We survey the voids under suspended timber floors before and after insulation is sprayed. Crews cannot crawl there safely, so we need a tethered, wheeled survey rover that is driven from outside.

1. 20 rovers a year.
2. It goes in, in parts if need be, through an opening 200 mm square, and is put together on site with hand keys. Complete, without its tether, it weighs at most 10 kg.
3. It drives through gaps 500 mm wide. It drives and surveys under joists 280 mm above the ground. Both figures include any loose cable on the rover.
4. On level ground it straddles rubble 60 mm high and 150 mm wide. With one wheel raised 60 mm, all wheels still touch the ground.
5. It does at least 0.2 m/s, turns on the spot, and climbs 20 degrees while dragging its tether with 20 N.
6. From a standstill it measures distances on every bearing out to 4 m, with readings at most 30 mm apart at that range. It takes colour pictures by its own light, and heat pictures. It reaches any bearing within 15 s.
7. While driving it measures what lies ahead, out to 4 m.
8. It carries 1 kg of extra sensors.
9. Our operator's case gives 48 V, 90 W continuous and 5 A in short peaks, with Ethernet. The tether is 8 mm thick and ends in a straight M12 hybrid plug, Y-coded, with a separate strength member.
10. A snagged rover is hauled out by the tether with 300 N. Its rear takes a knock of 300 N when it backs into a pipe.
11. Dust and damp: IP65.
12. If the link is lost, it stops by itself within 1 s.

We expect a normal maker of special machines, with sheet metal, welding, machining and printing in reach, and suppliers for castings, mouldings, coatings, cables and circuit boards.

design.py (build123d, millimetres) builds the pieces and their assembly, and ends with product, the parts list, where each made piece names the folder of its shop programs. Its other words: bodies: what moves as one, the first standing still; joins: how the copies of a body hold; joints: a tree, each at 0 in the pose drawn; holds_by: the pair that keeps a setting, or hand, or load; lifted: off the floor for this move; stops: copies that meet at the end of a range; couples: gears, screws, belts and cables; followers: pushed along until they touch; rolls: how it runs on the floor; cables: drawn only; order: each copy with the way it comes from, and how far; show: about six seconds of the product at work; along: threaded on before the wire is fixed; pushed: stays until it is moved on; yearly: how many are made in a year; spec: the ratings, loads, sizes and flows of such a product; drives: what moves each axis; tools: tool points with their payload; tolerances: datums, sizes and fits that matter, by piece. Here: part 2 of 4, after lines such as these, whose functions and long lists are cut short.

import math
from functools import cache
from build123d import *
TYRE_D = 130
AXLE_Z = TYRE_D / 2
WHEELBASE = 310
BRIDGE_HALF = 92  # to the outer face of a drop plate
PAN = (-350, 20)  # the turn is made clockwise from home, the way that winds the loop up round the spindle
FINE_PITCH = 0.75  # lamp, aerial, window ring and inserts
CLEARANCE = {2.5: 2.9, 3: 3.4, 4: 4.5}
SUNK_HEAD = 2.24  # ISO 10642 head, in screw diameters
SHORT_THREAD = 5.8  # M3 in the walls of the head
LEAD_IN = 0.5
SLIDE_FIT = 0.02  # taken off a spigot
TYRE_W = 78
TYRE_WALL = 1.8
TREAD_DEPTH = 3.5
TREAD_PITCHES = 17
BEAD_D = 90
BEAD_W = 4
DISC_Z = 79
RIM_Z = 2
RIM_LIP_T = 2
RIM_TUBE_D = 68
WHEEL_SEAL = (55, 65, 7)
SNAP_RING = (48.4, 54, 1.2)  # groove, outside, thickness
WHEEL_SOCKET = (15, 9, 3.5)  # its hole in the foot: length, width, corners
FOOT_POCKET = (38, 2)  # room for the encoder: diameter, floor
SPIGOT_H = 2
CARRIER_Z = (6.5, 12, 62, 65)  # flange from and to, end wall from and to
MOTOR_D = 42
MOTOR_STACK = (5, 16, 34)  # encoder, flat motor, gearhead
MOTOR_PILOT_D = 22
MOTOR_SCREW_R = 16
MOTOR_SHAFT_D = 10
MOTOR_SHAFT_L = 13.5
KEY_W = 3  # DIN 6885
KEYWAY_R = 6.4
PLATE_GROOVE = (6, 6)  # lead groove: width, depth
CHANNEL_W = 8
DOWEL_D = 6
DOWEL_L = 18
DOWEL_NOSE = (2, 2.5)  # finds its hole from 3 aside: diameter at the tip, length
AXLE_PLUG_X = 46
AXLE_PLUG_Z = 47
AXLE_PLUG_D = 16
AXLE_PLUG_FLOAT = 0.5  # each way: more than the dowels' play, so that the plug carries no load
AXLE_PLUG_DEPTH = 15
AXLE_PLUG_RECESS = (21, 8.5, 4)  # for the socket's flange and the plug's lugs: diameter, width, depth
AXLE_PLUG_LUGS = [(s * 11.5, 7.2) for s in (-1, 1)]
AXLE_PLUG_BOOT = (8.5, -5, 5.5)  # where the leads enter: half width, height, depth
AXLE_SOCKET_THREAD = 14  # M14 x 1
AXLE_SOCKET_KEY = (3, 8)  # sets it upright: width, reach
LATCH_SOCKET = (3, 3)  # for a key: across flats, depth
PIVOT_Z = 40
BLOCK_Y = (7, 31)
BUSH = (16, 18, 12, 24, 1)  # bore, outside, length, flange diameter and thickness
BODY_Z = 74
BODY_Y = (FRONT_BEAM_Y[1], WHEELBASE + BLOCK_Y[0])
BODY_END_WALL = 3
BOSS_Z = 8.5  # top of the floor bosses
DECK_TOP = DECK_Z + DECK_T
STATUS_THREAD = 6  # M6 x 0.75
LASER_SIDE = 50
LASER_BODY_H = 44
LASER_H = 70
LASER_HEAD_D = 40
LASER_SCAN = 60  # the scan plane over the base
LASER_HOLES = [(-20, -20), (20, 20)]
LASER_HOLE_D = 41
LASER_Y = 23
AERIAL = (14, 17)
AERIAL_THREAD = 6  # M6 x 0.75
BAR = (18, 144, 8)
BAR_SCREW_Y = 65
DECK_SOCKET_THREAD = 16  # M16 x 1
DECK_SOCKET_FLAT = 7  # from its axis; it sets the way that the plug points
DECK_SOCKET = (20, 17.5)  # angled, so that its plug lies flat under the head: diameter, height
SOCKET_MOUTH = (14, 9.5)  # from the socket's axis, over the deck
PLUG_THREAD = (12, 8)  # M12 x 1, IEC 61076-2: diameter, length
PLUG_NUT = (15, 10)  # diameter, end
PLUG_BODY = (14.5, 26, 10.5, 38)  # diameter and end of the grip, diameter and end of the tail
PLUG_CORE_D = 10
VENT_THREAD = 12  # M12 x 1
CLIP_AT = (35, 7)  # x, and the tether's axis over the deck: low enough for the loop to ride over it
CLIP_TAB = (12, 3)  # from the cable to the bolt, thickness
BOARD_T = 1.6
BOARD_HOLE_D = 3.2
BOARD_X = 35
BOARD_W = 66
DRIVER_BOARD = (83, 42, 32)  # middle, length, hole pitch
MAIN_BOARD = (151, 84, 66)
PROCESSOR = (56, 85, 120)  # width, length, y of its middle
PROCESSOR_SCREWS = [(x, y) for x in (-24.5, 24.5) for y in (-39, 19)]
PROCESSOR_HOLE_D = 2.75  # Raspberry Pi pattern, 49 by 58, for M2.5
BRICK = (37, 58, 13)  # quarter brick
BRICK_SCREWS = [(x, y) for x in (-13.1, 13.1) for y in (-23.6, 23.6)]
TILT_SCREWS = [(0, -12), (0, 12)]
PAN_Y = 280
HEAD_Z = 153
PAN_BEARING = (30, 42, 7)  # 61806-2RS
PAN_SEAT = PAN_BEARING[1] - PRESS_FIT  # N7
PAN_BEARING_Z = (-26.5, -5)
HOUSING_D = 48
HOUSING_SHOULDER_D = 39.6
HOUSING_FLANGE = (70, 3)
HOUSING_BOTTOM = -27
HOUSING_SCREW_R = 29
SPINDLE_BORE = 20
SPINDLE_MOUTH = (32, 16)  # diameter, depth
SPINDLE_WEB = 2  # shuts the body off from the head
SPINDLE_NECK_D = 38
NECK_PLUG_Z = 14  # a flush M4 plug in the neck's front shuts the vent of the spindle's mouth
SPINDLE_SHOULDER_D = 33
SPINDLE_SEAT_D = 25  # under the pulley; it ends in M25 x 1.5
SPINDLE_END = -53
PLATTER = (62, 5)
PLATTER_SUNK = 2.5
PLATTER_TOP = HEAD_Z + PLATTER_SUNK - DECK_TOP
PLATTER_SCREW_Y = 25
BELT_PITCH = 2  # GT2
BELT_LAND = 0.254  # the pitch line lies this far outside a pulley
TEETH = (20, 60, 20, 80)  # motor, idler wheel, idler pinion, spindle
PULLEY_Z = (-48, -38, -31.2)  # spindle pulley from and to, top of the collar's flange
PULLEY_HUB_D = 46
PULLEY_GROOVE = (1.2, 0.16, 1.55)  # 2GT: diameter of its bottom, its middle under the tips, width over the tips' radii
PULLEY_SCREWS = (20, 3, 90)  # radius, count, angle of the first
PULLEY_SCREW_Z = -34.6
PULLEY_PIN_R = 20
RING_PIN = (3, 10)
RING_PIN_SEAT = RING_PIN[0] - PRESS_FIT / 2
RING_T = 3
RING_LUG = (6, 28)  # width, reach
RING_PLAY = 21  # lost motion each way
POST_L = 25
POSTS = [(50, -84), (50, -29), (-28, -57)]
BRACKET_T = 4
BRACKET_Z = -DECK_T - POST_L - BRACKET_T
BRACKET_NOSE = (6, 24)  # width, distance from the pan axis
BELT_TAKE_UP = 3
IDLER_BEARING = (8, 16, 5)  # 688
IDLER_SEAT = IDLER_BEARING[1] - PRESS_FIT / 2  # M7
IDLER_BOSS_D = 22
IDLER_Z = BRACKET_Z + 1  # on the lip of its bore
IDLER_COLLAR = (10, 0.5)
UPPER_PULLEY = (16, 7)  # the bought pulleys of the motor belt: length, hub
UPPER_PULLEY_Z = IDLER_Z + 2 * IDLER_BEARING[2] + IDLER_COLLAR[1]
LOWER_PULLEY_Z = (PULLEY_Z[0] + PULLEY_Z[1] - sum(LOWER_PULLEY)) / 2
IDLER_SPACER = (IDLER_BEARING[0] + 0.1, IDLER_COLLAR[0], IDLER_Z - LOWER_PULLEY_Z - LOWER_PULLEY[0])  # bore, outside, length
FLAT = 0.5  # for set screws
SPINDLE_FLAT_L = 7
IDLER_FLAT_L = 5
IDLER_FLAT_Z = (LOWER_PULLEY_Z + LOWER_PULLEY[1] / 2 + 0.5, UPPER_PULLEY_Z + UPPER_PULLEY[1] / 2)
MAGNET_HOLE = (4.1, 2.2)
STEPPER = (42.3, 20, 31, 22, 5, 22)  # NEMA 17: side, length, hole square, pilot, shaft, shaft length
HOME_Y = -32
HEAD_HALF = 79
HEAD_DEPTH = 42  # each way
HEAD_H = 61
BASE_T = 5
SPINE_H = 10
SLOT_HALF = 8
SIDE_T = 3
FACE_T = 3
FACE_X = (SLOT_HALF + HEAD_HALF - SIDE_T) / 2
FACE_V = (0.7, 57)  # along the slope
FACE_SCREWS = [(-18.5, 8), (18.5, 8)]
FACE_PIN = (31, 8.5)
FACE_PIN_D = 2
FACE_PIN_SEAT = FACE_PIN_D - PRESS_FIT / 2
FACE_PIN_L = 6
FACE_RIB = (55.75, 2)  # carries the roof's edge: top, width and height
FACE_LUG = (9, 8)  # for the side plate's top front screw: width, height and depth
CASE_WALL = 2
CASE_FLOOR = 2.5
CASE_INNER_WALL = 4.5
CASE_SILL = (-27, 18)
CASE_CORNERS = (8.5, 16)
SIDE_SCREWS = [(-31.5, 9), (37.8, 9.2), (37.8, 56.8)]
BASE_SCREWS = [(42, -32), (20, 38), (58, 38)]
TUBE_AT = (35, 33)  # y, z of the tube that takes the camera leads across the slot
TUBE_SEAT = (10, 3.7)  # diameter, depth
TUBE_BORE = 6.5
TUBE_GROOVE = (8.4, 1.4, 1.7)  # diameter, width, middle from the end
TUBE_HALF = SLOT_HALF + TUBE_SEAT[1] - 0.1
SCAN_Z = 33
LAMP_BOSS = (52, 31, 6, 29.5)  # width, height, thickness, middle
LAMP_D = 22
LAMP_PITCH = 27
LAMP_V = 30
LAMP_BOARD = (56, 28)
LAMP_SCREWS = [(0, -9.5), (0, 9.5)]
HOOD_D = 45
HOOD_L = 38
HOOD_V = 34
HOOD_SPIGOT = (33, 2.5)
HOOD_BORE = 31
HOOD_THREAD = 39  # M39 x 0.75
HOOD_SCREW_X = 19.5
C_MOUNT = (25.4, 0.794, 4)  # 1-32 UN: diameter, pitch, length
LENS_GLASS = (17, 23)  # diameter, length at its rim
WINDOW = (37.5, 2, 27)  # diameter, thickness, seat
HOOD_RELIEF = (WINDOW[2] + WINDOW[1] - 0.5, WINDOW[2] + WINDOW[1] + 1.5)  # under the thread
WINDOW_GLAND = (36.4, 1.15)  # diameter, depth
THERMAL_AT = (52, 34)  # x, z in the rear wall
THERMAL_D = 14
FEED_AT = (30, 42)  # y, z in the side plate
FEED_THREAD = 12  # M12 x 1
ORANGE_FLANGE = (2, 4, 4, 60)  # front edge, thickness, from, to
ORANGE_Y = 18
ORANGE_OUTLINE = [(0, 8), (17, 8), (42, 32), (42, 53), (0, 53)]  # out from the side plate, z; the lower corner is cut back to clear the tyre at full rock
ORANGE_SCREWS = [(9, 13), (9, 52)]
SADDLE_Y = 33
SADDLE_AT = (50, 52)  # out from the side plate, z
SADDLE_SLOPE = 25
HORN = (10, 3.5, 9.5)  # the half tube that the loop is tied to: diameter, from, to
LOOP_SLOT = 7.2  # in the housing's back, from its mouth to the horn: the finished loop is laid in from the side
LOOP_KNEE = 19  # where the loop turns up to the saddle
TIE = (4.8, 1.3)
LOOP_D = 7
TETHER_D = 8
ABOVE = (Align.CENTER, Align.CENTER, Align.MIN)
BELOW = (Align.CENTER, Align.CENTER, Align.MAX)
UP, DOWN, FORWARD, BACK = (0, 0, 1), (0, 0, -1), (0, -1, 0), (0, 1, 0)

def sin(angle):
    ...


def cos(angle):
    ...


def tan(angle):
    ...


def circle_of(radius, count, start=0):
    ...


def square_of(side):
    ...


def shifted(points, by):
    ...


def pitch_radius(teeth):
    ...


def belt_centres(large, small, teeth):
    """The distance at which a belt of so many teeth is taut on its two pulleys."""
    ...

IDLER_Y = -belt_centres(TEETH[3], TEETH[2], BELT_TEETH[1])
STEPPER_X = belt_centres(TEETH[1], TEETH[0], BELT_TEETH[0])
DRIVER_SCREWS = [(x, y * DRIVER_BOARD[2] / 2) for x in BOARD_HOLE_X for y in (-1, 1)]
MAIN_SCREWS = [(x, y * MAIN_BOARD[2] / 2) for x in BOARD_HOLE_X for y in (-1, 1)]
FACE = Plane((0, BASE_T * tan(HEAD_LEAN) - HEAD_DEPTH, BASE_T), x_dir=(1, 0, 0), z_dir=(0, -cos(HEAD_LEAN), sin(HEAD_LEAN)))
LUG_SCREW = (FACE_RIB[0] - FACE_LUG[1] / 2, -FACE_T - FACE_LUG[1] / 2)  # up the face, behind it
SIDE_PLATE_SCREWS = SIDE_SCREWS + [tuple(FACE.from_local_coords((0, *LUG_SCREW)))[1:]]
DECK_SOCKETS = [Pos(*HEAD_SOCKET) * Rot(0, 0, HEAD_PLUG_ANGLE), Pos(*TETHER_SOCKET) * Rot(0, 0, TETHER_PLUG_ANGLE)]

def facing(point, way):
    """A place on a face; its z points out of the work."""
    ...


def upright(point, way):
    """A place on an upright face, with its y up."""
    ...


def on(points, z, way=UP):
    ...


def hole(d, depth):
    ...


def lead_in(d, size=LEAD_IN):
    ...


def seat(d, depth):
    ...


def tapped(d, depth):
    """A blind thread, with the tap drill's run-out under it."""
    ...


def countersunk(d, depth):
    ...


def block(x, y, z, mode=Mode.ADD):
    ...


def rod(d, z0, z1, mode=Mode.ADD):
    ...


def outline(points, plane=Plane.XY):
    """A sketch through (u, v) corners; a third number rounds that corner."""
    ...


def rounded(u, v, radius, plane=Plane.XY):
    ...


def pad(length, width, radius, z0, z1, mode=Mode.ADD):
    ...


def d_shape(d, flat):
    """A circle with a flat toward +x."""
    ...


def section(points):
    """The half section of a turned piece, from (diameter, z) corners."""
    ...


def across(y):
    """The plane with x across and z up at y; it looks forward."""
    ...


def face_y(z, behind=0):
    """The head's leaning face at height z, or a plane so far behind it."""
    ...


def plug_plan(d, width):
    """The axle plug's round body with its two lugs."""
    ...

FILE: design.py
def make_light_bar_cover():
    width, length, height = BAR
    with BuildPart() as cover:
        extrude(rounded((-width / 2, width / 2), (-length / 2, length / 2), 3), height)
        fillet(cover.edges().group_by(Axis.Z)[-1], 2)
        extrude(rounded((2 - width / 2, width / 2 - 2), (6 - BAR_SCREW_Y, BAR_SCREW_Y - 6), 2), height - 1.5, mode=Mode.SUBTRACT)
        with BuildSketch(across(-length / 2)):
            with Locations((0, height / 2)):
                SlotOverall(5, 2.5)  # takes a blade, to lift the cover off its sealant
        extrude(amount=-2, mode=Mode.SUBTRACT)
        with Locations(*on([(0, -BAR_SCREW_Y), (0, BAR_SCREW_Y)], height)):
            countersunk(3, height)
    return cover.part


def circuit_board(width, length, screws):
    with BuildPart() as board:
        extrude(rounded((-width / 2, width / 2), (-length / 2, length / 2), 2), BOARD_T)
        with Locations(*on(screws, BOARD_T)):
            hole(BOARD_HOLE_D, BOARD_T)
    return board.part


def make_wheel_driver_board():
    return circuit_board(BOARD_W, DRIVER_BOARD[1], DRIVER_SCREWS)


def make_controller_board():
    return circuit_board(BOARD_W, MAIN_BOARD[1], MAIN_SCREWS)


def make_supply_board():
    return circuit_board(BOARD_W, MAIN_BOARD[1], [(-x, y) for x, y in MAIN_SCREWS])


def make_lamp_board():
    return circuit_board(*LAMP_BOARD, LAMP_SCREWS)


# ---------------------------------------------------------------- turret drive


def make_turret_housing():
    bore, width = PAN_SEAT, PAN_BEARING[2]
    low, high = PAN_BEARING_Z
    with BuildPart() as housing:
        rod(HOUSING_D - SLIDE_FIT, HOUSING_BOTTOM, 0)
        chamfer(housing.edges().filter_by(GeomType.CIRCLE).sort_by(Axis.Z)[0], LEAD_IN)
        rod(HOUSING_FLANGE[0], 0, HOUSING_FLANGE[1])
        rod(HOUSING_SHOULDER_D, low, high, Mode.SUBTRACT)
        with Locations((0, 0, HOUSING_FLANGE[1])):
            seat(bore, HOUSING_FLANGE[1] - high)
        with Locations(facing((0, 0, HOUSING_BOTTOM), DOWN)):
            seat(bore, low + width - HOUSING_BOTTOM)
        with Locations(*on(circle_of(HOUSING_SCREW_R, 4, 45), HOUSING_FLANGE[1])):
            countersunk(3, HOUSING_FLANGE[1])
    return housing.part


NECK_PLUG = facing((0, -SPINDLE_NECK_D / 2, NECK_PLUG_Z), FORWARD)


def spindle_profile():
    journal, tight, pulley, platter = PAN_BEARING[0] - 0.01, PAN_BEARING[0] + 0.01, SPINDLE_SEAT_D - SLIDE_FIT, PLATTER[0] - SLIDE_FIT
    step, shoulder, neck = PAN_BEARING_Z[0] + 0.5, PAN_BEARING_Z[1] + PAN_BEARING[2], HOUSING_FLANGE[1] + 0.5
    relief, root = (PULLEY_Z[0] + 0.5, PULLEY_Z[0] + 3), SPINDLE_SEAT_D - 2
    return [(root, SPINDLE_END), (SPINDLE_SEAT_D, SPINDLE_END + 1), (SPINDLE_SEAT_D, relief[0]), (root, relief[0]), (root, relief[1]), (pulley, relief[1]), (pulley, step),
            (journal - 2 * LEAD_IN, step), (journal, step + LEAD_IN), (journal, PAN_BEARING_Z[1] - 1), (tight, PAN_BEARING_Z[1]), (tight, shoulder), (SPINDLE_SHOULDER_D, shoulder), (SPINDLE_SHOULDER_D, neck),
            (SPINDLE_NECK_D - 2 * LEAD_IN, neck), (SPINDLE_NECK_D, neck + LEAD_IN), (SPINDLE_NECK_D, PLATTER_TOP - PLATTER[1]), (platter, PLATTER_TOP - PLATTER[1]),
            (platter, PLATTER_TOP - LEAD_IN), (platter - 2 * LEAD_IN, PLATTER_TOP)]


def make_spindle():
    (mouth, depth), profile = SPINDLE_MOUTH, spindle_profile()
    with BuildPart() as spindle:
        revolve(section(profile + [(0, PLATTER_TOP), (0, SPINDLE_END)]), Axis.Z)
        rod(mouth, PLATTER_TOP - depth, PLATTER_TOP, Mode.SUBTRACT)
        rod(SPINDLE_BORE, SPINDLE_END, PLATTER_TOP - depth - SPINDLE_WEB, Mode.SUBTRACT)
        block((SPINDLE_SEAT_D / 2 - FLAT, SPINDLE_SEAT_D), (-10, 10), (PULLEY_SCREW_Z - SPINDLE_FLAT_L / 2, PULLEY_SCREW_Z + SPINDLE_FLAT_L / 2), Mode.SUBTRACT)
        with Locations(*on([(0, -PLATTER_SCREW_Y), (0, PLATTER_SCREW_Y)], PLATTER_TOP)):
            hole(4, PLATTER[1])
        with Locations(NECK_PLUG):
            hole(4, SPINDLE_NECK_D / 2)
    return spindle.part


def make_spindle_collar():
    """Carries the spindle pulley, the home magnet and the stop ring; its set screw bears on the spindle's flat."""
    _, low, flange = PULLEY_Z
    with BuildPart() as collar:
        rod(PULLEY_HUB_D, low, flange)
        rod(SPINDLE_SHOULDER_D, flange, PAN_BEARING_Z[0])
        with Locations((0, 0, PAN_BEARING_Z[0])):
            seat(SPINDLE_SEAT_D, PAN_BEARING_Z[0] - low)
        with Locations(*on(circle_of(*PULLEY_SCREWS), flange)):
            hole(3, flange - low)
        with Locations(facing((PULLEY_HUB_D / 2, 0, PULLEY_SCREW_Z), (1, 0, 0))):
            hole(3, PULLEY_HUB_D / 2)
        with Locations(facing((0, -PULLEY_HUB_D / 2, PULLEY_SCREW_Z), FORWARD)):
            hole(*MAGNET_HOLE)  # the home magnet
        with Locations((-PULLEY_PIN_R, 0, flange)):
            seat(RING_PIN_SEAT, flange - low)  # the pin that carries the stop ring round
    return collar.part


def make_stop_ring():
    """Floats on the spindle collar: its lug meets the bracket's nose, and its notch lets the spindle go on a little."""
    notch = RING_PLAY + math.degrees(math.asin(RING_PIN[0] / 2 / PULLEY_PIN_R))
    width, reach = RING_LUG
    with BuildPart() as ring:
        with BuildSketch():
            Circle(PULLEY_HUB_D / 2)
            Rectangle(width, reach, rotation=-sum(PAN) / 2, align=(Align.CENTER, Align.MIN))  # furthest from the nose in the middle of the pan
            Polygon((0, 0), (-reach, reach * tan(notch)), (-reach, -reach * tan(notch)), align=None, mode=Mode.SUBTRACT)
            Circle(PULLEY_PIN_R - 1.7)
            Circle(SPINDLE_SHOULDER_D / 2 + 0.3, mode=Mode.SUBTRACT)
        extrude(amount=RING_T)
    return ring.part


def make_motor_bracket():
    """z = 0 is its underside. It slides on its posts to tighten the second belt, and the motor slides on it to tighten the first."""
    side, _, square, pilot, _, _ = STEPPER
    half, nose = BRACKET_NOSE[0] / 2, -BRACKET_NOSE[1]
    edge = [(-35, -66, 4), (13, -80, 6), (42, -80, 3.5), (42, -91, 4), (60, -91, 4), (60, -22, 4), (42, -22, 4), (42, -34, 3.5), (9, -34, 3.5), (half, -30, 3.5), (half, nose), (-half, nose), (-half, -30, 3.5), (-15, -43, 3.5), (-35, -48, 4)]
    with BuildPart() as bracket:
        extrude(outline(edge), BRACKET_T)
        with Locations((0, IDLER_Y, 0)):
            top = IDLER_Z - BRACKET_Z + 2 * IDLER_BEARING[2]
            rod(IDLER_BOSS_D, 0, top)
            rod(IDLER_BEARING[1] - 2, 0, top, Mode.SUBTRACT)
            with Locations((0, 0, top)):
                seat(IDLER_SEAT, 2 * IDLER_BEARING[2])
        with BuildSketch():
            with Locations((STEPPER_X, IDLER_Y)):
                SlotCenterToCenter(BELT_TAKE_UP, pilot + 0.1)
                with Locations(*square_of(square)):
                    SlotCenterToCenter(BELT_TAKE_UP, CLEARANCE[3])
            with Locations(*POSTS):
                SlotCenterToCenter(BELT_TAKE_UP, CLEARANCE[3], rotation=90)
            with Locations((0, HOME_Y)):
                Circle(CLEARANCE[3] / 2)
        extrude(amount=BRACKET_T, mode=Mode.SUBTRACT)
    return bracket.part


def idler_profile():
    bore, _, width = IDLER_BEARING
    slip, tight, collar = bore - SLIDE_FIT, bore + 0.005, IDLER_Z + 2 * width
    start, end = LOWER_PULLEY_Z + 0.5, UPPER_PULLEY_Z + UPPER_PULLEY[0] - 0.5
    return [(slip - 2 * LEAD_IN, start), (slip, start + LEAD_IN), (slip, IDLER_Z - 1), (tight, IDLER_Z), (tight, collar), (IDLER_COLLAR[0], collar), (IDLER_COLLAR[0], UPPER_PULLEY_Z),
            (slip, UPPER_PULLEY_Z), (slip, end - LEAD_IN), (slip - 2 * LEAD_IN, end)]


def make_idler_shaft():
    profile, radius = idler_profile(), IDLER_BEARING[0] / 2
    with BuildPart() as shaft:
        revolve(section(profile + [(0, profile[-1][1]), (0, profile[0][1])]), Axis.Z)
        for z in IDLER_FLAT_Z:
            block((radius - FLAT, 2 * radius), (-radius, radius), (z - IDLER_FLAT_L / 2, z + IDLER_FLAT_L / 2), Mode.SUBTRACT)
    return shaft.part


def make_idler_spacer():
    """With the shaft's collar it holds the idler in its bearings both ways."""
    bore, outside, length = IDLER_SPACER
    with BuildPart() as spacer:
        rod(outside, 0, length)
        rod(bore, 0, length, Mode.SUBTRACT)
    return spacer.part


# ---------------------------------------------------------------- head


def make_head_base():
    half, front = HEAD_HALF - SIDE_T, face_y(BASE_T)
    with BuildPart() as base:
        block((-half, half), (front, HEAD_DEPTH), (0, BASE_T))
        block((0.1 - SLOT_HALF, SLOT_HALF - 0.1), (face_y(SPINE_H), HEAD_DEPTH), (BASE_T, SPINE_H))  # the floor of the laser's slot
        with Locations(facing((0, 0, 0), DOWN)):
            seat(PLATTER[0], PLATTER_SUNK)
        for s in (-1, 1):
            extrude(rounded(sorted((s * 34, s * 72)), (-26, 32), 5), BASE_T, mode=Mode.SUBTRACT)
        with Locations(*on([(0, -PLATTER_SCREW_Y), (0, PLATTER_SCREW_Y)], SPINE_H)):
            countersunk(4, SPINE_H)
        with Locations(*on([(s * x, y) for s in (-1, 1) for x, y in BASE_SCREWS], 0, DOWN)):
            countersunk(3, BASE_T)
    return base.part


@cache
def head_case():
    """The left housing of the head, open to the front and to its outer end."""
    outer, (sill_y, sill_z) = HEAD_HALF - SIDE_T, CASE_SILL
    floor, roof, rear = BASE_T + CASE_FLOOR, HEAD_H - CASE_WALL, HEAD_DEPTH - CASE_WALL
    room = [(sill_y, floor, CASE_CORNERS[0]), (rear, floor, CASE_CORNERS[1]), (rear, roof, CASE_CORNERS[1]), (-HEAD_DEPTH, roof), (-HEAD_DEPTH, sill_z), (sill_y, sill_z)]
    front = FACE.offset(-FACE_T)
    with BuildPart() as case:
        extrude(outline([(face_y(BASE_T, FACE_T), BASE_T), (HEAD_DEPTH, BASE_T), (HEAD_DEPTH, HEAD_H, 1.5), (face_y(HEAD_H, FACE_T), HEAD_H)], Plane.YZ.offset(outer)), SLOT_HALF - outer)
        extrude(outline(room, Plane.YZ.offset(outer)), SLOT_HALF + CASE_INNER_WALL - outer, mode=Mode.SUBTRACT)
        with Locations(*[facing((outer, y, z), (1, 0, 0)) for y, z in SIDE_SCREWS], *on(BASE_SCREWS, BASE_T, DOWN)):
            tapped(3, SHORT_THREAD)
        with Locations(*[front.location * Pos(FACE_X + u, v) for u, v in FACE_SCREWS]):
            tapped(3, SHORT_THREAD)
        with Locations(front.location * Pos(FACE_X + FACE_PIN[0], FACE_PIN[1])):
            hole(FACE_PIN_SEAT, FACE_PIN_L / 2)
        with Locations(facing((SLOT_HALF, *TUBE_AT), (-1, 0, 0))):
            seat(*TUBE_SEAT)
            hole(TUBE_BORE + 0.5, CASE_INNER_WALL)
    return case.part


def make_camera_housing():
    with BuildPart() as case:
        add(head_case())
        with Locations(facing((SLOT_HALF, 0, SCAN_Z), (-1, 0, 0))):
            hole(LASER_HOLE_D, LASER_H - LASER_SCAN - SLOT_HALF + 0.5)  # the laser's cap ends in here
        with Locations(facing((THERMAL_AT[0], HEAD_DEPTH, THERMAL_AT[1]), BACK)):
            hole(THERMAL_D + 0.1, CASE_WALL)
    return case.part


def make_laser_housing():
    with BuildPart() as case:
        add(head_case())
        with Locations(facing((SLOT_HALF, 0, SCAN_Z), (-1, 0, 0))):
            hole(LASER_HOLE_D, CASE_INNER_WALL)
        mirror(about=Plane.YZ, mode=Mode.REPLACE)
    return case.part


def tube_profile():
    outside, (root, width, middle) = TUBE_SEAT[0] - 0.1, TUBE_GROOVE
    near, far = TUBE_HALF - middle - width / 2, TUBE_HALF - middle + width / 2
    half = [(outside, near), (root, near), (root, far), (outside, far), (outside, TUBE_HALF - 0.3), (outside - 0.6, TUBE_HALF)]
    return [(d, -z) for d, z in half[::-1]] + half


def make_lead_tube():
    """Joins the two housings behind the laser, with an O-ring in each."""
    with BuildPart() as tube:
        revolve(section(tube_profile() + [(TUBE_BORE, TUBE_HALF), (TUBE_BORE, -TUBE_HALF)]), Axis.Z)
    return tube.part


def side_plate(s):
    """Lies flat, its outer face up: x runs to the rear on the left plate (s = 1) and to the front on the right one."""
    with BuildPart() as plate:
        extrude(outline([(s * face_y(0), 0, 1), (s * HEAD_DEPTH, 0, 1), (s * HEAD_DEPTH, HEAD_H, 1.5), (s * face_y(HEAD_H), HEAD_H, 1)]), SIDE_T)
        with Locations(*on([(s * y, z) for y, z in SIDE_PLATE_SCREWS], SIDE_T)):
            countersunk(3, SIDE_T)
    return plate.part


def make_left_side_plate():
    return side_plate(1)


def make_right_side_plate():
    with BuildPart() as plate:
        add(side_plate(-1))
        with Locations(*on([(-y, SCAN_Z + z) for y, z in LASER_HOLES], SIDE_T)):
            countersunk(3, SIDE_T)
        with Locations(*on([(-y, z) for y, z in ORANGE_SCREWS], SIDE_T)):
            hole(3, SIDE_T)
        with Locations((-FEED_AT[0], FEED_AT[1], SIDE_T)):
            hole(FEED_THREAD, SIDE_T)
    return plate.part


def face_plate(s):
    """z = 0 is the head's face, y runs up its slope; s is the side of the head."""
    half, back = FACE_X - SLOT_HALF, Plane.XY.offset(-FACE_T)
    (top, rib), (width, lug), inner = FACE_RIB, FACE_LUG, CASE_INNER_WALL + 0.5 - half
    with BuildPart() as plate:
        extrude(rounded((-half, half), FACE_V, 1), -FACE_T)
        edge = [(half, top), (inner, top), (inner, top - rib), (half - width, top - rib, 4.5), (half - width, top - lug), (half, top - lug)]
        extrude(outline([(s * u, *rest) for u, *rest in edge], back), -rib)
        block((s * (half - width), s * half), (top - lug, top), (-FACE_T, -FACE_T - lug))
        with Locations(facing((s * half, *LUG_SCREW), (s, 0, 0))):
            tapped(3, SHORT_THREAD)
        with Locations(*on(FACE_SCREWS, 0)):
            hole(CLEARANCE[3], FACE_T)
        with Locations((s * FACE_PIN[0], FACE_PIN[1], 0)):
            hole(FACE_PIN_D + 0.1, FACE_T)
    return plate.part


def make_lamp_block():
    width, height, proud, middle = LAMP_BOSS
    lamps = [(s * LAMP_PITCH / 2, LAMP_V) for s in (-1, 1)]
    with BuildPart() as lamp:
        add(face_plate(-1))
        extrude(rounded((-width / 2, width / 2), (middle - height / 2, middle + height / 2), 1), proud)
        with Locations(*on(lamps, -FACE_T, DOWN)):
            hole(LAMP_D + 0.1, FACE_T + proud)
            hole(LAMP_D + 2, 1)
        with Locations(*on(shifted(LAMP_SCREWS, (0, LAMP_V)), -FACE_T, DOWN)):
            tapped(3, 5.3)
    return lamp.part


def make_camera_plate():
    with BuildPart() as plate:
        add(face_plate(1))
        with Locations((0, HOOD_V, 0)):
            hole(HOOD_SPIGOT[0], FACE_T)
        with Locations(*on([(s * HOOD_SCREW_X, HOOD_V) for s in (-1, 1)], 0)):
            hole(CLEARANCE[3], FACE_T)
    return plate.part


def hood_inside():
    bed, core = WINDOW[2], HOOD_THREAD - FINE_PITCH
    gland, relief = bed - WINDOW_GLAND[1], HOOD_RELIEF
    return [(HOOD_BORE, -HOOD_SPIGOT[1]), (HOOD_BORE, gland), (WINDOW_GLAND[0], gland), (WINDOW_GLAND[0], bed), (core, bed), (core, relief[0]),
            (HOOD_THREAD + 0.4, relief[0]), (HOOD_THREAD + 0.4, relief[1]), (HOOD_THREAD, relief[1]), (HOOD_THREAD, HOOD_L)]


def make_lens_hood():
    spigot, length = HOOD_SPIGOT[0] - 2 * SLIDE_FIT, HOOD_SPIGOT[1]
    with BuildPart() as hood:
        revolve(section([(spigot - 0.6, -length), (spigot, 0.3 - length), (spigot, 0), (HOOD_D, 0), (HOOD_D, HOOD_L - LEAD_IN), (HOOD_D - 2 * LEAD_IN, HOOD_L)] + hood_inside()[::-1]), Axis.Z)
        with Locations(*on([(-HOOD_SCREW_X, 0), (HOOD_SCREW_X, 0)], 0, DOWN)):
            tapped(3, 6.5)
    return hood.part


SADDLE = Plane((-SADDLE_AT[0], SADDLE_Y + 3, SADDLE_AT[1]), x_dir=BACK, z_dir=(-cos(SADDLE_SLOPE), 0, sin(SADDLE_SLOPE)))

def make_cable_housing():
    """Covers the feed-through on the head's side and carries the loop out to its saddle. x = 0 lies on the side plate."""
    front, thick, low, high = ORANGE_FLANGE
    reach, wall = ORANGE_OUTLINE[2][0], 2
    with BuildPart() as housing:
        extrude(outline([(-x, z, 2) if x else (0, z) for x, z in ORANGE_OUTLINE], across(HEAD_DEPTH)), HEAD_DEPTH - ORANGE_Y)
        fillet([e for e in housing.edges().group_by(Axis.Y)[0] if e.center().X < -1], 1.5)
        extrude(rounded((front, HEAD_DEPTH + 1), (low, high), 4, Plane.YZ), -thick)
        extrude(outline([(1 - reach, 31.5), (1 - reach, 45), (-reach - 21, 51, 1), (-reach - 23, 47, 1.5)], across(SADDLE_Y)), -6)  # the tail that the loop is tied to
        with Locations(SADDLE.location):
            rod(LOOP_D + 8, -HORN[1], HORN[1])
            rod(LOOP_D + 6.4, HORN[1], 2 * HORN[2], Mode.SUBTRACT)  # room for the tie
            Cylinder(HORN[0] / 2, HORN[2], arc_size=180, align=(Align.NONE, Align.NONE, Align.MIN))
        extrude(outline([(0, 10), (-16.2, 10), (wall - reach, 32.9), (wall - reach, 51), (0, 51)], across(HEAD_DEPTH - wall)), HEAD_DEPTH - ORANGE_Y - 2 * wall, mode=Mode.SUBTRACT)
        with Locations(SADDLE.location * Pos(0, 0, 20)):
            hole(LOOP_D + 0.4, 34)
        knee, end = [SADDLE.from_local_coords((0, 0, along)) for along in (-LOOP_KNEE, 2 * HORN[2])]
        with BuildSketch(across(knee.Y)):
            with BuildLine() as way:
                FilletPolyline((thick, knee.Z), (knee.X, knee.Z), (end.X, end.Z), radius=3 * LOOP_D)
            SlotArc(way.wire(), LOOP_SLOT)
        extrude(amount=knee.Y - HEAD_DEPTH - thick, mode=Mode.SUBTRACT)
        with Locations(*[facing((-thick, y, z), (-1, 0, 0)) for y, z in ORANGE_SCREWS]):
            hole(CLEARANCE[3], thick)
    return housing.part


# ---------------------------------------------------------------- bought pieces


def screw_shank(d, length):
    rod(d, -length + 0.1 * d, 0)
    with Locations((0, 0, -length)):
        Cone(0.4 * d, d / 2, 0.1 * d, align=ABOVE)


def hexagon(across_flats, z0, z1, mode=Mode.ADD):
    extrude(outline(circle_of(across_flats / 2 / cos(30), 6, 30), Plane.XY.offset(z0)), z1 - z0, mode=mode)


@cache
def make_countersunk_screw(d, length):
    """ISO 10642."""
    with BuildPart() as screw:
        screw_shank(d, length)
        Cone(d / 2, SUNK_HEAD * d / 2, (SUNK_HEAD - 1) * d / 2, align=BELOW)
        hexagon(d - 1 if d < 4 else d / 2 + 0.5, -0.44 * d, 0, Mode.SUBTRACT)
    return screw.part


@cache
def make_button_screw(d, length):
    """ISO 7380."""
    head, height = 1.9 * d, 0.55 * d
    with BuildPart() as screw:
        with BuildSketch(Plane.XZ):
            with BuildLine():
                Polyline((0.39 * d, height), (0, height), (0, 0), (head / 2, 0), (head / 2, 0.15 * height))
                RadiusArc((head / 2, 0.15 * height), (0.39 * d, height), -d)
            make_face()
        revolve(axis=Axis.Z)
        screw_shank(d, length)
        hexagon(d / 2 + 0.5, 0.35 * height, height, Mode.SUBTRACT)
    return screw.part


@cache
def make_cap_screw(length):
    """ISO 4762 M4."""
    with BuildPart() as screw:
        rod(7, 0, 4)
        chamfer(screw.edges().filter_by(GeomType.CIRCLE).sort_by(Axis.Z)[-1], 0.35)
        screw_shank(4, length)
        hexagon(3, 1.8, 4, Mode.SUBTRACT)
    return screw.part


@cache
def make_set_screw(d):
    """ISO 4026 M3 x 4 and M4 x 5."""
    with BuildPart() as screw:
        screw_shank(d, d + 1)
        hexagon(d / 2, -d / 2, 0, Mode.SUBTRACT)
    return screw.part


def make_thumb_screw(length):
    """DIN 464 M4, with a hexagon socket: it is run in by hand and drawn tight with a key."""
    with BuildPart() as screw:
        rod(16, 6, 9.5)
        chamfer(screw.edges().filter_by(GeomType.CIRCLE), 0.4)
        with Locations((0, 0, 7.75)), PolarLocations(8, 24):
            Box(0.7, 0.7, 3.5, rotation=(0, 0, 45), mode=Mode.SUBTRACT)
        rod(8, 0, 6)
        screw_shank(4, length)
        hexagon(LATCH_SOCKET[0], 9.5 - LATCH_SOCKET[1], 9.5, Mode.SUBTRACT)
    return screw.part


def make_dowel(d, length):
    """ISO 2338, or hardened ISO 8734."""
    with BuildPart() as dowel:
        rod(d, 0, length)
        chamfer(dowel.edges().filter_by(GeomType.CIRCLE), d / 10)
    return dowel.part


def make_axle_dowel():
    tip, nose = DOWEL_NOSE
    with BuildPart() as dowel:
        revolve(section([(0, 0), (tip, 0), (DOWEL_D, nose), (DOWEL_D, DOWEL_L - 0.6), (DOWEL_D - 1.2, DOWEL_L), (0, DOWEL_L)]), Axis.Z)
    return dowel.part


def make_shoulder_screw():
    """z = 0 is its shoulder's face."""
    with BuildPart() as screw:
        rod(4, 0, 2)
        rod(7, 2, 3.3)
        screw_shank(3, 4)
        hexagon(2, 1.8, 3.3, Mode.SUBTRACT)
    return screw.part


def make_sleeve(bore, outside, length):
    """A washer, a spacer or a plain ring."""
    with BuildPart() as sleeve:
        rod(outside, 0, length)
        rod(bore, 0, length, Mode.SUBTRACT)
    return sleeve.part


def make_nut(d, across_flats, height):
    with BuildPart() as nut:
        hexagon(across_flats, 0, height)
        rod(d, 0, height, Mode.SUBTRACT)
    return nut.part


def make_panel_nut(d, across_flats):
    """Pitch 1, 2.5 thick; z = 0 seats on the panel."""
    r, c, thick, rise = d / 2, 0.2, 2.5, 0.052 * across_flats
    with BuildPart() as nut:
        revolve(outline([(r + c, 0), (0.58 * across_flats, 0), (0.58 * across_flats, thick - rise), (0.49 * across_flats, thick), (r + c, thick), (r, thick - c), (r, c)], Plane.XZ), Axis.Z)
        with BuildSketch():
            RegularPolygon(across_flats / 2, 6, major_radius=False)
        extrude(amount=thick, mode=Mode.INTERSECT)
    return nut.part


@cache
def make_lock_nut(d):
    """ISO 10511."""
    across_flats, body, height = {2.5: (5, 2, 2.75), 4: (7, 3, 5)}[d]
    with BuildPart() as nut:
        hexagon(across_flats, 0, body)
        rod(across_flats - 0.3, body, height)
        rod(d, 0, height, Mode.SUBTRACT)
    return nut.part


def make_ring_nut():
    with BuildPart() as nut:
        add(make_sleeve(SPINDLE_SEAT_D, 33, 4))
        with PolarLocations(33 / 2, 6):
            Box(3.6, 3.5, 4, align=ABOVE, mode=Mode.SUBTRACT)
    return nut.part


def make_o_ring(bore, cord):
    with BuildPart() as ring:
        Torus((bore + cord) / 2, cord / 2)
    return ring.part


def make_inner_ring(bore, outside, width):
    land = bore + 0.3 * (outside - bore)
    with BuildPart() as ring:
        revolve(section([(bore + 0.6, 0), (land, 0), (land, width), (bore + 0.6, width), (bore, width - 0.3), (bore, 0.3)]), Axis.Z)
    return ring.part


def make_outer_ring(bore, outside, width):
    """With the balls and both seals."""
    lip, land = bore + 0.3 * (outside - bore) + 0.1, outside - 0.3 * (outside - bore)
    with BuildPart() as ring:
        revolve(section([(lip, 0.4), (land, 0.4), (land, 0), (outside - 0.6, 0), (outside, 0.3), (outside, width - 0.3), (outside - 0.6, width), (land, width), (land, width - 0.4), (lip, width - 0.4)]), Axis.Z)
    return ring.part


def make_lip_seal():
    shaft, outside, width = WHEEL_SEAL
    with BuildPart() as seal:
        revolve(section([(outside - 1, 0), (outside, 0.7), (outside, width), (outside - 3.4, width), (outside - 3.4, 2), (shaft + 4.4, 2), (shaft + 5, width - 0.4), (shaft + 3, width - 0.4),
                         (shaft, 5), (shaft + 2.6, 2), (shaft, 0.7), (shaft, 0.3), (shaft + 3, 0)]), Axis.Z)
    return seal.part


def make_snap_ring():
    with BuildPart() as ring:
        add(make_sleeve(*SNAP_RING))
        block((0, SNAP_RING[1]), (-2, 2), (0, SNAP_RING[2]), Mode.SUBTRACT)
    return ring.part


def make_v_ring():
    with BuildPart() as ring:
        d, free, lip = SPINDLE_NECK_D, 0.96 * SPINDLE_NECK_D, -0.9  # stretched over the neck, with its lip bent on the housing
        revolve(section([(free, 2.6), (d + 2.4, 2.6), (d + 8.4, lip), (d + 10, lip), (d + 10, lip + 1), (d + 4, 3.6), (d + 8, 3.6), (d + 8, 7), (free, 7)]), Axis.Z)
    return ring.part


def tyre_band(half, crown, shoulder, corner, inside):
    """A solid ring under a crowned top with round shoulders."""
    with BuildPart() as band:
        with BuildSketch(Plane.XZ) as half_section:
            with BuildLine():
                Polyline((shoulder, half), (inside, half), (inside, -half), (shoulder, -half))
                ThreePointArc((shoulder, -half), (crown, 0), (shoulder, half))
            make_face()
            fillet(half_section.vertices().group_by(Axis.X)[-1], corner)
        revolve(axis=Axis.Z)
    return band.part


def tyre_carcass(half, root):
    with BuildPart() as carcass:
        add(tyre_band(half, root, root - 2, 8, BEAD_D / 2))
        add(tyre_band(half - TYRE_WALL, root - TYRE_WALL, root - 2 - TYRE_WALL, 8 - TYRE_WALL, BEAD_D / 2 + BEAD_W), mode=Mode.SUBTRACT)
        rod(BEAD_D + 2 * BEAD_W + 1, BEAD_W - half, half - BEAD_W, Mode.SUBTRACT)
    return carcass.part


def make_tyre():
    radius, half, step = TYRE_D / 2, (DISC_Z - RIM_Z - RIM_LIP_T) / 2, 360 / TREAD_PITCHES
    root, foot, edge = radius - TREAD_DEPTH, 54, TYRE_W / 2 + 1
    lug = [[(-6.3, 15.5), (-1, 15.5), (-1, 20), (1.2, 27), (1.2, edge), (-6.3, edge)], [(0.2, 17.5), (6.3, 17.5), (6.3, edge), (2.4, edge), (2.4, 26.8), (0.2, 19.8)]]  # one block with a sipe
    bar = [(-2.5, 14.5), (2.5, 14.5), (2.5, edge), (-2.5, edge)]
    hook = [(-8.5, -12.5), (-0.5, -12.5), (-0.5, -8.5), (-2, -6), (8.5, 5), (8.5, 12.5), (0.5, 12.5), (0.5, 8.5), (2, 6), (-8.5, -5)]
    sipe = [(-5.4, -7), (-4.6, -7.8), (5.4, 7), (4.6, 7.8)]
    pattern = [(0, hook), (step / 2, hook)]
    for s, turn in ((1, 0), (-1, step / 2)):
        pattern += [(turn + angle, [(s * u, s * w) for u, w in shape]) for angle, shape in ((0, lug[0]), (0, lug[1]), (step / 2, bar))]
    with BuildPart() as pitch:
        for angle, shape in pattern:
            extrude(outline(shape, Plane.YZ.offset(foot)).rotate(Axis.Z, angle), radius + 1 - foot)
        for angle in (0, step / 2):
            extrude(outline(sipe, Plane.YZ.offset(radius - 2)).rotate(Axis.Z, angle), 3, mode=Mode.SUBTRACT)
        add(tyre_band(TYRE_W / 2, radius, radius - 2, 9, foot - 3), mode=Mode.INTERSECT)
        add(tyre_band(half - 1, root - 1, root - 3, 7, BEAD_D / 2), mode=Mode.SUBTRACT)
        add(pitch.part.rotate(Axis.Z, -step))
        add(tyre_carcass(half, root))
        Cylinder(radius + 1, TYRE_W + 2, arc_size=step, align=(Align.NONE, Align.NONE, Align.CENTER), rotation=(0, 0, -0.3 * step), mode=Mode.INTERSECT)
    first, *others = [pitch.solid().rotate(Axis.Z, k * step) for k in range(TREAD_PITCHES)]
    with BuildPart() as tyre:
        add(first.fuse(*others, glue=True))
    return tyre.part


def make_foam_insert():
    root = TYRE_D / 2 - TREAD_DEPTH - TYRE_WALL
    with BuildPart() as foam:
        add(tyre_band(26.5, root - 0.1, root - 1.3, 4, RIM_TUBE_D / 2 - 1))  # stretched over the rim
    return foam.part


def make_gear_motor():
    """z = 0 is the gearhead's face."""
    encoder, motor, gearhead = MOTOR_STACK
    with BuildPart() as case:
        rod(MOTOR_D, -gearhead, 0)
        rod(MOTOR_D - 1, -gearhead - motor, -gearhead)
        rod(30, -gearhead - motor - encoder, -gearhead - motor)
        block((-4, 4), (-13, -9), (-sum(MOTOR_STACK) - 3.5, -sum(MOTOR_STACK)))  # its plug
        rod(MOTOR_PILOT_D - SLIDE_FIT, 0, 2)
        rod(MOTOR_SHAFT_D + 0.1, -10, 2, Mode.SUBTRACT)
        rod(MOTOR_D - 6, -16, -8, Mode.SUBTRACT)  # the last planet carrier turns here
        with Locations(*on(circle_of(MOTOR_SCREW_R, 4, 45), 0)):
            hole(3, 6.5)
    return case.part


def make_gear_motor_shaft():
    with BuildPart() as shaft:
        rod(MOTOR_SHAFT_D - SLIDE_FIT, -9, MOTOR_SHAFT_L)
        chamfer(shaft.edges().filter_by(GeomType.CIRCLE).sort_by(Axis.Z)[-1], LEAD_IN)
        rod(MOTOR_D - 6.4, -15.9, -8.1)
        block((0, KEYWAY_R - 0.2), (0.01 - KEY_W / 2, KEY_W / 2 - 0.01), (4.5, MOTOR_SHAFT_L - LEAD_IN))
    return shaft.part


def make_bush():
    bore, outside, length, flange, thick = BUSH
    with BuildPart() as bush:
        revolve(section([(bore + 0.04, thick), (flange, thick), (flange, 0), (outside, 0), (outside, thick - length + 0.8), (outside - 0.9, thick - length), (bore + 0.04, thick - length)]), Axis.Z)
    return bush.part


def make_axle_socket():
    """z = 0 is the body's face; its key and the flat in its mouth are at the top."""
    width, reach = AXLE_SOCKET_KEY
    with BuildPart() as socket:
        rod(AXLE_PLUG_RECESS[0] - 2, 0, 2)
        rod(AXLE_SOCKET_THREAD, -7, 0)
        block((0.05 - width / 2, width / 2 - 0.05), (0, reach - 0.2), (0.5 - BODY_END_WALL, 0))
        rod(12, -10, -7)
        extrude(Pos(0, 0, -3) * Rot(0, 0, 90) * d_shape(10.2, 4.3), 5, mode=Mode.SUBTRACT)
        with Locations((0, 0, 2)):
            lead_in(10.2, 1)
    return socket.part


def make_axle_plug():
    """z = 0 is the axle's face. It floats on the shoulder screws in its lugs; the leads enter its boot from the sides."""
    (_, width, depth), (boot, height, _), front = AXLE_PLUG_RECESS, AXLE_PLUG_BOOT, -2.3
    with BuildPart() as plug:
        rod(10, front, 2.5)
        chamfer(plug.edges().filter_by(GeomType.CIRCLE).sort_by(Axis.Z)[-1], LEAD_IN)
        block((-5, 5), (4.2, 5), (front, 2.5), Mode.SUBTRACT)
        rod(AXLE_PLUG_D, 3 - AXLE_PLUG_DEPTH, front)
        extrude(Plane.XY.offset(front) * plug_plan(AXLE_PLUG_D, width - 2 * AXLE_PLUG_FLOAT - 0.1), 0.1 - depth - front)
        block((-boot, boot), (height - 2.5, height + 3.3), (0.6 - CHANNEL_W, front))
        with Locations(*on(AXLE_PLUG_LUGS, front)):
            hole(4 + 2 * AXLE_PLUG_FLOAT, depth)
    return plug.part


def make_wheel_socket():
    """Shuts the carrier's foot; the motor's lead plugs on its back."""
    (length, width, radius), floor = WHEEL_SOCKET, FOOT_POCKET[1]
    with BuildPart() as socket:
        pad(length - 0.1, width - 0.1, radius, -SPIGOT_H, floor)
        pad(length + 3, width + 3, radius, floor, floor + 1)
        block((-6, 6), (-3, 3), (floor + 1, CARRIER_Z[0]))
        pad(length - 3.8, width - 3.8, 1, -SPIGOT_H, floor - 0.5, Mode.SUBTRACT)
    return socket.part


def make_wheel_plug():
    """Lies in the drop plate's seat, which keeps it home; its lead leaves toward +x."""
    length, width, radius = WHEEL_SOCKET
    with BuildPart() as plug:
        pad(length + 2, width + 2, radius, 0.1 - PLATE_GROOVE[1], -SPIGOT_H)
        pad(length - 3.9, width - 3.9, 1, -SPIGOT_H, FOOT_POCKET[1] - 1)
    return plug.part


def make_deck_socket():
    """z = 0 is the deck; its mouth looks toward +x."""
    (d, height), (reach, axis) = DECK_SOCKET, SOCKET_MOUTH
    with BuildPart() as socket:
        rod(d, 0, height)
        fillet(socket.edges().filter_by(GeomType.CIRCLE).sort_by(Axis.Z)[-1], 7)
        with Locations(facing((reach, 0, axis), (1, 0, 0))):
            Cylinder(PLUG_NUT[0] / 2, reach - 2, align=BELOW)
            hole(PLUG_THREAD[0], PLUG_THREAD[1] + 1)
        extrude(d_shape(DECK_SOCKET_THREAD, DECK_SOCKET_FLAT), -7)
        rod(13, -12, -7)
    return socket.part


def make_straight_plug():
    """z = 0 is the socket's mouth; the cable leaves toward +z."""
    (grip, shoulder, tail, end), start, nut = PLUG_BODY, -PLUG_THREAD[1], PLUG_NUT[1]
    with BuildPart() as plug:
        revolve(section([(0, start), (PLUG_CORE_D, start), (PLUG_CORE_D, nut), (grip, nut), (grip, shoulder), (tail, end), (0, end)]), Axis.Z)
    return plug.part


def make_plug_nut():
    """The plug's knurled coupling nut."""
    (d, end), (screw, length) = PLUG_NUT, PLUG_THREAD
    with BuildPart() as nut:
        rod(d, 0, end)
        chamfer(nut.edges().filter_by(GeomType.CIRCLE), 0.4)
        with Locations((0, 0, end / 2)), PolarLocations(d / 2, 20):
            Box(0.7, 0.7, end, rotation=(0, 0, 45), mode=Mode.SUBTRACT)
        rod(screw, -length, 0)
        rod(PLUG_CORE_D, -length, end, Mode.SUBTRACT)
    return nut.part


def make_feed_through():
    with BuildPart() as feed:
        hexagon(14, 0, 3)
        rod(13, 3, 12)
        fillet(feed.edges().filter_by(GeomType.CIRCLE).sort_by(Axis.Z)[-1], 2)
        rod(FEED_THREAD, -6, 0)
    return feed.part


def make_vent():
    with BuildPart() as vent:
        rod(16, 3, 12)
        fillet(vent.edges().filter_by(GeomType.CIRCLE).sort_by(Axis.Z)[-1], 4)
        hexagon(17, 0, 3)
        rod(VENT_THREAD, -6, 0)
        rod(7, -6, 8, Mode.SUBTRACT)
    return vent.part


def make_tether_clip():
    """z = 0 is the deck; the tether runs along y."""
    (reach, thick), height, outside = CLIP_TAB, CLIP_AT[1], TETHER_D / 2 + 1.6
    with BuildPart() as clip:
        extrude(rounded((-reach - 5, 4), (-5, 5), 2), thick)
        block((-3, 3), (-5, 5), (thick, height))
        with Locations(facing((0, 5, height), BACK)):
            Cylinder(outside, 10, align=BELOW)
            hole(TETHER_D, 10)
        block((-3, 3), (-5, 5), (height, height + outside), Mode.SUBTRACT)
        with Locations((-reach, 0, thick)):
            hole(CLEARANCE[4], thick)
    return clip.part


def make_status_lamp():
    with BuildPart() as lamp:
        rod(8, 0, 3)
        fillet(lamp.edges().filter_by(GeomType.CIRCLE).sort_by(Axis.Z)[-1], 2.5)
        rod(STATUS_THREAD, -8, 0)
    return lamp.part


def make_aerial():
    with BuildPart() as aerial:
        rod(AERIAL[0], 0, AERIAL[1])
        fillet(aerial.edges().filter_by(GeomType.CIRCLE).sort_by(Axis.Z)[-1], 2.5)
        rod(AERIAL_THREAD, -6, 0)
    return aerial.part


def make_led_strip():
    with BuildPart() as strip:
        block((-4, 4), (-50, 50), (0, 0.6))
        with Locations((0, 0, 0.6)), GridLocations(0, 16, 1, 6):
            Box(3.5, 2.8, 0.8, align=ABOVE)
    return strip.part


def make_laser_scanner():
    half = LASER_SIDE / 2
    with BuildPart() as laser:
        extrude(rounded((-half, half), (-half, half), 5), LASER_BODY_H)
        with Locations(*on(LASER_HOLES, 0, DOWN)):
            hole(3, 8)
    return laser.part


def make_laser_window():
    with BuildPart() as window:
        rod(LASER_HEAD_D, LASER_BODY_H, LASER_H)
        fillet(window.edges().filter_by(GeomType.CIRCLE).sort_by(Axis.Z)[-1], 1.5)
    return window.part


def make_processor_spreader():
    """z = 0 lies on the deck; the board hangs under it."""
    width, length, _ = PROCESSOR
    with BuildPart() as spreader:
        extrude(rounded((-width / 2, width / 2), (-length / 2, length / 2), 3), -2)
        with Locations(*PROCESSOR_SCREWS):
            rod(6, -6, 0)
            rod(PROCESSOR_HOLE_D, -6, 0, Mode.SUBTRACT)
        block((-8, 8), (-8, 8), (-6, 0))
    return spreader.part


def make_processor_board():
    width, length, _ = PROCESSOR
    under = -6 - BOARD_T
    with BuildPart() as board:
        extrude(rounded((-width / 2, width / 2), (-length / 2, length / 2), 3, Plane.XY.offset(under)), BOARD_T)
        with Locations(*on(PROCESSOR_SCREWS, -6)):
            hole(PROCESSOR_HOLE_D, BOARD_T)
        for x, wide, high in ((-18, 16, 13.5), (0, 14, 15), (18, 14, 15)):  # Ethernet and USB
            block((x - wide / 2, x + wide / 2), (length / 2 - 18, length / 2), (under - high, under))
        block((-20, 20), (-length / 2, 7 - length / 2), (under - 7, under))  # power, serial, laser and aerial plugs
        for x, y in ((-9, -10), (9, 6)):
            block((x - 6, x + 6), (y - 6, y + 6), (under - 1.2, under))
    return board.part


def make_converter():
    width, length, height = BRICK
    with BuildPart() as brick:
        extrude(rounded((-width / 2, width / 2), (-length / 2, length / 2), 2), height)
        with Locations(*on(BRICK_SCREWS, 0, DOWN)):
            hole(3, 6)
        for s in (-1, 1):
            block((-8, 8), (s * (length / 2 - 7), s * length / 2), (height, height + 6))  # input and output plugs
    return brick.part


def make_tilt_sensor():
    with BuildPart() as sensor:
        extrude(rounded((-9, 9), (-16, 16), 3), 1.6)
        block((-8, 8), (-8, 8), (1.6, 8))
        with Locations(*on(TILT_SCREWS, 1.6)):
            hole(BOARD_HOLE_D, 1.6)
    return sensor.part


def make_stepper():
    """z = 0 is the flange's face."""
    side, length, square, pilot, shaft, _ = STEPPER
    with BuildPart() as case:
        Box(side, side, length, align=BELOW)
        chamfer(case.edges().filter_by(Axis.Z), 4.5)
        rod(pilot, 0, 2)
        rod(shaft + 0.1, -4, 2, Mode.SUBTRACT)
        rod(22, -15, -4, Mode.SUBTRACT)  # the rotor's room
        with Locations(*on(square_of(square), 0)):
            hole(3, 4.5)
    return case.part


def make_stepper_rotor():
    shaft, length = STEPPER[4:]
    with BuildPart() as rotor:
        rod(shaft - 0.01, -4.1, length)
        chamfer(rotor.edges().filter_by(GeomType.CIRCLE).sort_by(Axis.Z)[-1], 0.3)
        rod(21.7, -14.9, -4.1)
        block((shaft / 2 - FLAT, shaft), (-shaft, shaft), (length - 15, length), Mode.SUBTRACT)
    return rotor.part


def toothed_wheel(teeth, z0, z1):
    """The teeth of a bought GT2 pulley."""
    tips, (d, under, mouth) = pitch_radius(teeth) - BELT_LAND, PULLEY_GROOVE
    with BuildSketch(mode=Mode.PRIVATE) as groove:
        with Locations((tips - under, 0)):
            Circle(d / 2)
        Polygon((tips - 2 * under, 0.45 * d), (tips - 2 * under, -0.45 * d), (tips + under, -0.58 * mouth), (tips + under, 0.58 * mouth), align=None)
    with BuildSketch(mode=Mode.PRIVATE) as wheel:
        Circle(tips)
        with PolarLocations(0, teeth):
            add(groove.face(), mode=Mode.SUBTRACT)
    extrude(Plane.XY.offset(z0) * wheel.face(), z1 - z0, dir=UP)


def make_spindle_pulley():
    low, high, _ = PULLEY_Z
    with BuildPart() as pulley:
        toothed_wheel(TEETH[3], low, high)
        with Locations((0, 0, high)):
            seat(SPINDLE_SEAT_D, high - low)
        with Locations(*on(circle_of(*PULLEY_SCREWS), low, DOWN)):
            countersunk(3, high - low)
    return pulley.part


def make_pulley(teeth, bore, hub, flange, size, screw=3):
    """A GT2 pulley; z = 0 is the end of its hub."""
    length, neck = size
    with BuildPart() as pulley:
        toothed_wheel(teeth, neck + 1, length - 1)
        rod(hub, 0, neck)
        rod(flange, neck, neck + 1)
        rod(flange, length - 1, length)
        rod(bore, 0, length, Mode.SUBTRACT)
        with Locations(*[facing((x * hub / 2, y * hub / 2, neck / 2), (x, y, 0)) for x, y in ((1, 0), (0, 1))]):
            hole(screw, hub / 2)
    return pulley.part


def make_belt(large, small, teeth, width):
    """A GT2 belt round a large pulley at the origin and a small one along +x."""
    r1, r2, centres = pitch_radius(large), pitch_radius(small), belt_centres(large, small, teeth)
    lean = math.degrees(math.asin((r1 - r2) / centres))
    wrap, run = r1 * math.radians(90 + lean), centres * cos(lean)

    def point(s, out):  # s along the pitch line from the far side of the large pulley
        side, s = math.copysign(1, s), abs(s)
        if s < wrap:
            turn, radius, x = 180 - math.degrees(s / r1), r1 + out, 0
        elif s < wrap + run:
            return (r1 + out) * sin(lean) + (s - wrap) * cos(lean), side * ((r1 + out) * cos(lean) - (s - wrap) * sin(lean))
        else:
            turn, radius, x = 90 - lean - math.degrees((s - wrap - run) / r2), r2 + out, centres
        return x + radius * cos(turn), side * radius * sin(turn)

    tooth, back = [(-0.74, -BELT_LAND), (-0.25, -BELT_LAND - 0.7), (0.25, -BELT_LAND - 0.7), (0.74, -BELT_LAND)], 0.38  # 2GT with straight flanks
    with BuildPart() as belt:
        with BuildSketch(Plane.XY.offset(-width / 2)):
            with BuildLine():
                ThreePointArc(point(-wrap, back), point(0, back), point(wrap, back))
                Line(point(wrap, back), point(wrap + run, back))
                ThreePointArc(point(wrap + run, back), (centres + r2 + back, 0), point(-wrap - run, back))
                Line(point(-wrap - run, back), point(-wrap, back))
            make_face()
            add(outline([point((k - teeth // 2) * BELT_PITCH + s, out) for k in range(teeth) for s, out in tooth]), mode=Mode.SUBTRACT)
        extrude(amount=width)
    return belt.part


def make_post():
    with BuildPart() as post:
        hexagon(5.5, 0, POST_L)
        rod(3, 0, 8, Mode.SUBTRACT)
        rod(3, POST_L - 8, POST_L, Mode.SUBTRACT)
    return post.part


def make_home_switch():
    """z = 0 lies under the bracket, round its screw; it looks along +y."""
    with BuildPart() as switch:
        block((-5, 5), (-5, -HOME_Y - BRACKET_NOSE[1]), (-5, 0))
        hole(3, 5)
    return switch.part


def make_magnet():
    with BuildPart() as magnet:
        rod(4, 0, 2)
    return magnet.part


def make_lamp_bezel():
    """z = 0 lies on the lamp board."""
    length = FACE_T + LAMP_BOSS[2]
    with BuildPart() as bezel:
        revolve(section([(LAMP_D - 4, 0), (LAMP_D + 1.6, 0), (LAMP_D + 1.6, 0.9), (LAMP_D, 0.9), (LAMP_D, length), (LAMP_D - 5, length), (LAMP_D - 5, length - 0.5), (LAMP_D - 4, length - 0.5)]), Axis.Z)
    return bezel.part


def make_lamp_optic():
    length = FACE_T + LAMP_BOSS[2] - 0.5
    with BuildPart() as optic:
        revolve(section([(6, 0.4), (8, 0.4), (LAMP_D - 4, length - 1.5), (LAMP_D - 4, length), (6, length), (5, length - 2), (0, length - 2), (0, 3.5), (6, 3.5)]), Axis.Z)
    return optic.part


def make_camera():
    """z = 0 is its flange, on the back of the camera plate."""
    with BuildPart() as camera:
        extrude(rounded((-HOOD_SCREW_X - 4, HOOD_SCREW_X + 4), (-14.5, 14.5), 3), -4)
        extrude(rounded((-14.5, 14.5), (-14.5, 14.5), 3), -30)
        hole(C_MOUNT[0], C_MOUNT[2] + 1)
        with Locations(*on([(-HOOD_SCREW_X, 0), (HOOD_SCREW_X, 0)], 0)):
            hole(CLEARANCE[3], 4)
    return camera.part


def make_camera_lens():
    (mount, _, stub), (glass, length) = C_MOUNT, LENS_GLASS
    with BuildPart() as barrel:
        revolve(section([(glass - 3, -stub), (mount, -stub), (mount, 0), (29, 0), (29, 28), (26, 28), (24, 25), (19, 25), (19, 27), (glass - 1, 27), (glass - 2, length), (glass, length),
                         (glass, 0), (glass - 3, 0)]), Axis.Z)
    return barrel.part


def make_lens_glass():
    d, length = LENS_GLASS
    with BuildPart() as glass:
        with BuildSketch(Plane.XZ):
            with BuildLine():
                Polyline((0, length + 2.5), (0, 0), (d / 2, 0), (d / 2, length), (d / 2 - 1.2, length))
                TangentArc((0, length + 2.5), (d / 2 - 1.2, length), tangent=(1, 0))
            make_face()
        revolve(axis=Axis.Z)
    return glass.part


def make_thermal_camera():
    """z = 0 lies on the inside of the rear wall."""
    with BuildPart() as camera:
        extrude(rounded((-10.5, 10.5), (-8, 8), 2), -12)
        rod(THERMAL_D, 0, CASE_WALL + 2)
        rod(THERMAL_D - 4, CASE_WALL + 1, CASE_WALL + 2, Mode.SUBTRACT)
    return camera.part


def make_window():
    with BuildPart() as window:
        rod(WINDOW[0], 0, WINDOW[1])
    return window.part


def make_cable_tie():
    """Draws the loop down on the saddle's horn; its head is on top."""
    width, thick = TIE
    drop = (HORN[0] - LOOP_D) / 2
    with BuildPart() as tie:
        block((-4, 4), (-LOOP_D / 2 - 6, -LOOP_D / 2), (0, width + 1))
        for grown, mode in ((thick, Mode.ADD), (0, Mode.SUBTRACT)):
            half = HORN[0] / 2 + grown
            extrude(outline([(-half, 0), (-half, drop - half, half - drop - 0.1), (half, drop - half, half - drop - 0.1), (half, 0)]), width, mode=mode)
            Cylinder(half, width, arc_size=180, align=(Align.NONE, Align.NONE, Align.MIN), mode=mode)
    return tie.part


# ---------------------------------------------------------------- places

SIDES = (1, -1)  # left, right
WHEELS = {"front left": (1, 0), "front right": (-1, 0), "rear left": (1, WHEELBASE), "rear right": (-1, WHEELBASE)}
HUBS = [Location(Plane((s * BRIDGE_HALF, y, AXLE_Z), x_dir=UP, z_dir=(s, 0, 0))) for s, y in WHEELS.values()]
RIMS = [hub * Rot(0, 0, turn) for hub, turn in zip(HUBS, (0, -8, 0, 8))]
FRONT_AXLE, REAR_AXLE = Pos(0, 0, AXLE_Z), Pos(0, WHEELBASE, AXLE_Z)
AXLE_FACES = [(BODY_Y[0], FORWARD), (BODY_Y[1], BACK)]
PIVOT = facing((0, WHEELBASE + BLOCK_Y[1], AXLE_Z + PIVOT_Z), BACK)
BODY, DECK, TURRET, HEAD = Pos(0, 0, BODY_Z), Pos(0, 0, DECK_TOP), Pos(0, PAN_Y, DECK_TOP), Pos(0, PAN_Y, HEAD_Z)
BOARDS = BODY * Pos(0, 0, BOSS_Z)
DRIVERS = [BOARDS * Pos(s * BOARD_X, DRIVER_BOARD[0]) * Rot(0, 0, 90 - 90 * s) for s in SIDES]
CONTROLLER, SUPPLY = [BOARDS * Pos(s * BOARD_X, MAIN_BOARD[0]) for s in SIDES]
FRONT_LASER = BOARDS * Pos(0, LASER_Y)
IDLER = TURRET * Pos(0, IDLER_Y) * Rot(0, 0, -90)
STEPPER_AT = TURRET * Pos(STEPPER_X, IDLER_Y, BRACKET_Z)
STEPPER_SHAFT = STEPPER_AT * Rot(0, 0, 180 / TEETH[0])
SIDE_PLATES = [HEAD * Location(Plane((s * (HEAD_HALF - SIDE_T), 0, 0), x_dir=(0, s, 0), z_dir=(s, 0, 0))) for s in SIDES]
HEAD_LASER = HEAD * Location(Plane((-LASER_SCAN, 0, SCAN_Z), x_dir=BACK, z_dir=(1, 0, 0)))
CAMERA_FACE, LAMP_FACE = [HEAD * FACE.location * Pos(s * FACE_X, 0) for s in SIDES]
HOOD = CAMERA_FACE * Pos(0, HOOD_V)
LAMPS = [LAMP_FACE * Pos(s * LAMP_PITCH / 2, LAMP_V, -FACE_T) for s in SIDES]
ORANGE = HEAD * Pos(-HEAD_HALF, 0)
SOCKETS = [DECK * at for at in DECK_SOCKETS]
HEAD_PLUG, TETHER_PLUG = [at * facing((SOCKET_MOUTH[0], 0, SOCKET_MOUTH[1]), (1, 0, 0)) for at in SOCKETS]
AXLE_SOCKETS = [upright((AXLE_PLUG_X, y, AXLE_Z + AXLE_PLUG_Z), way) for y, way in AXLE_FACES]
AXLE_PLUGS = [at * Rot(0, 180, 0) for at in AXLE_SOCKETS]
TUBE = HEAD * facing((0, *TUBE_AT), (1, 0, 0))
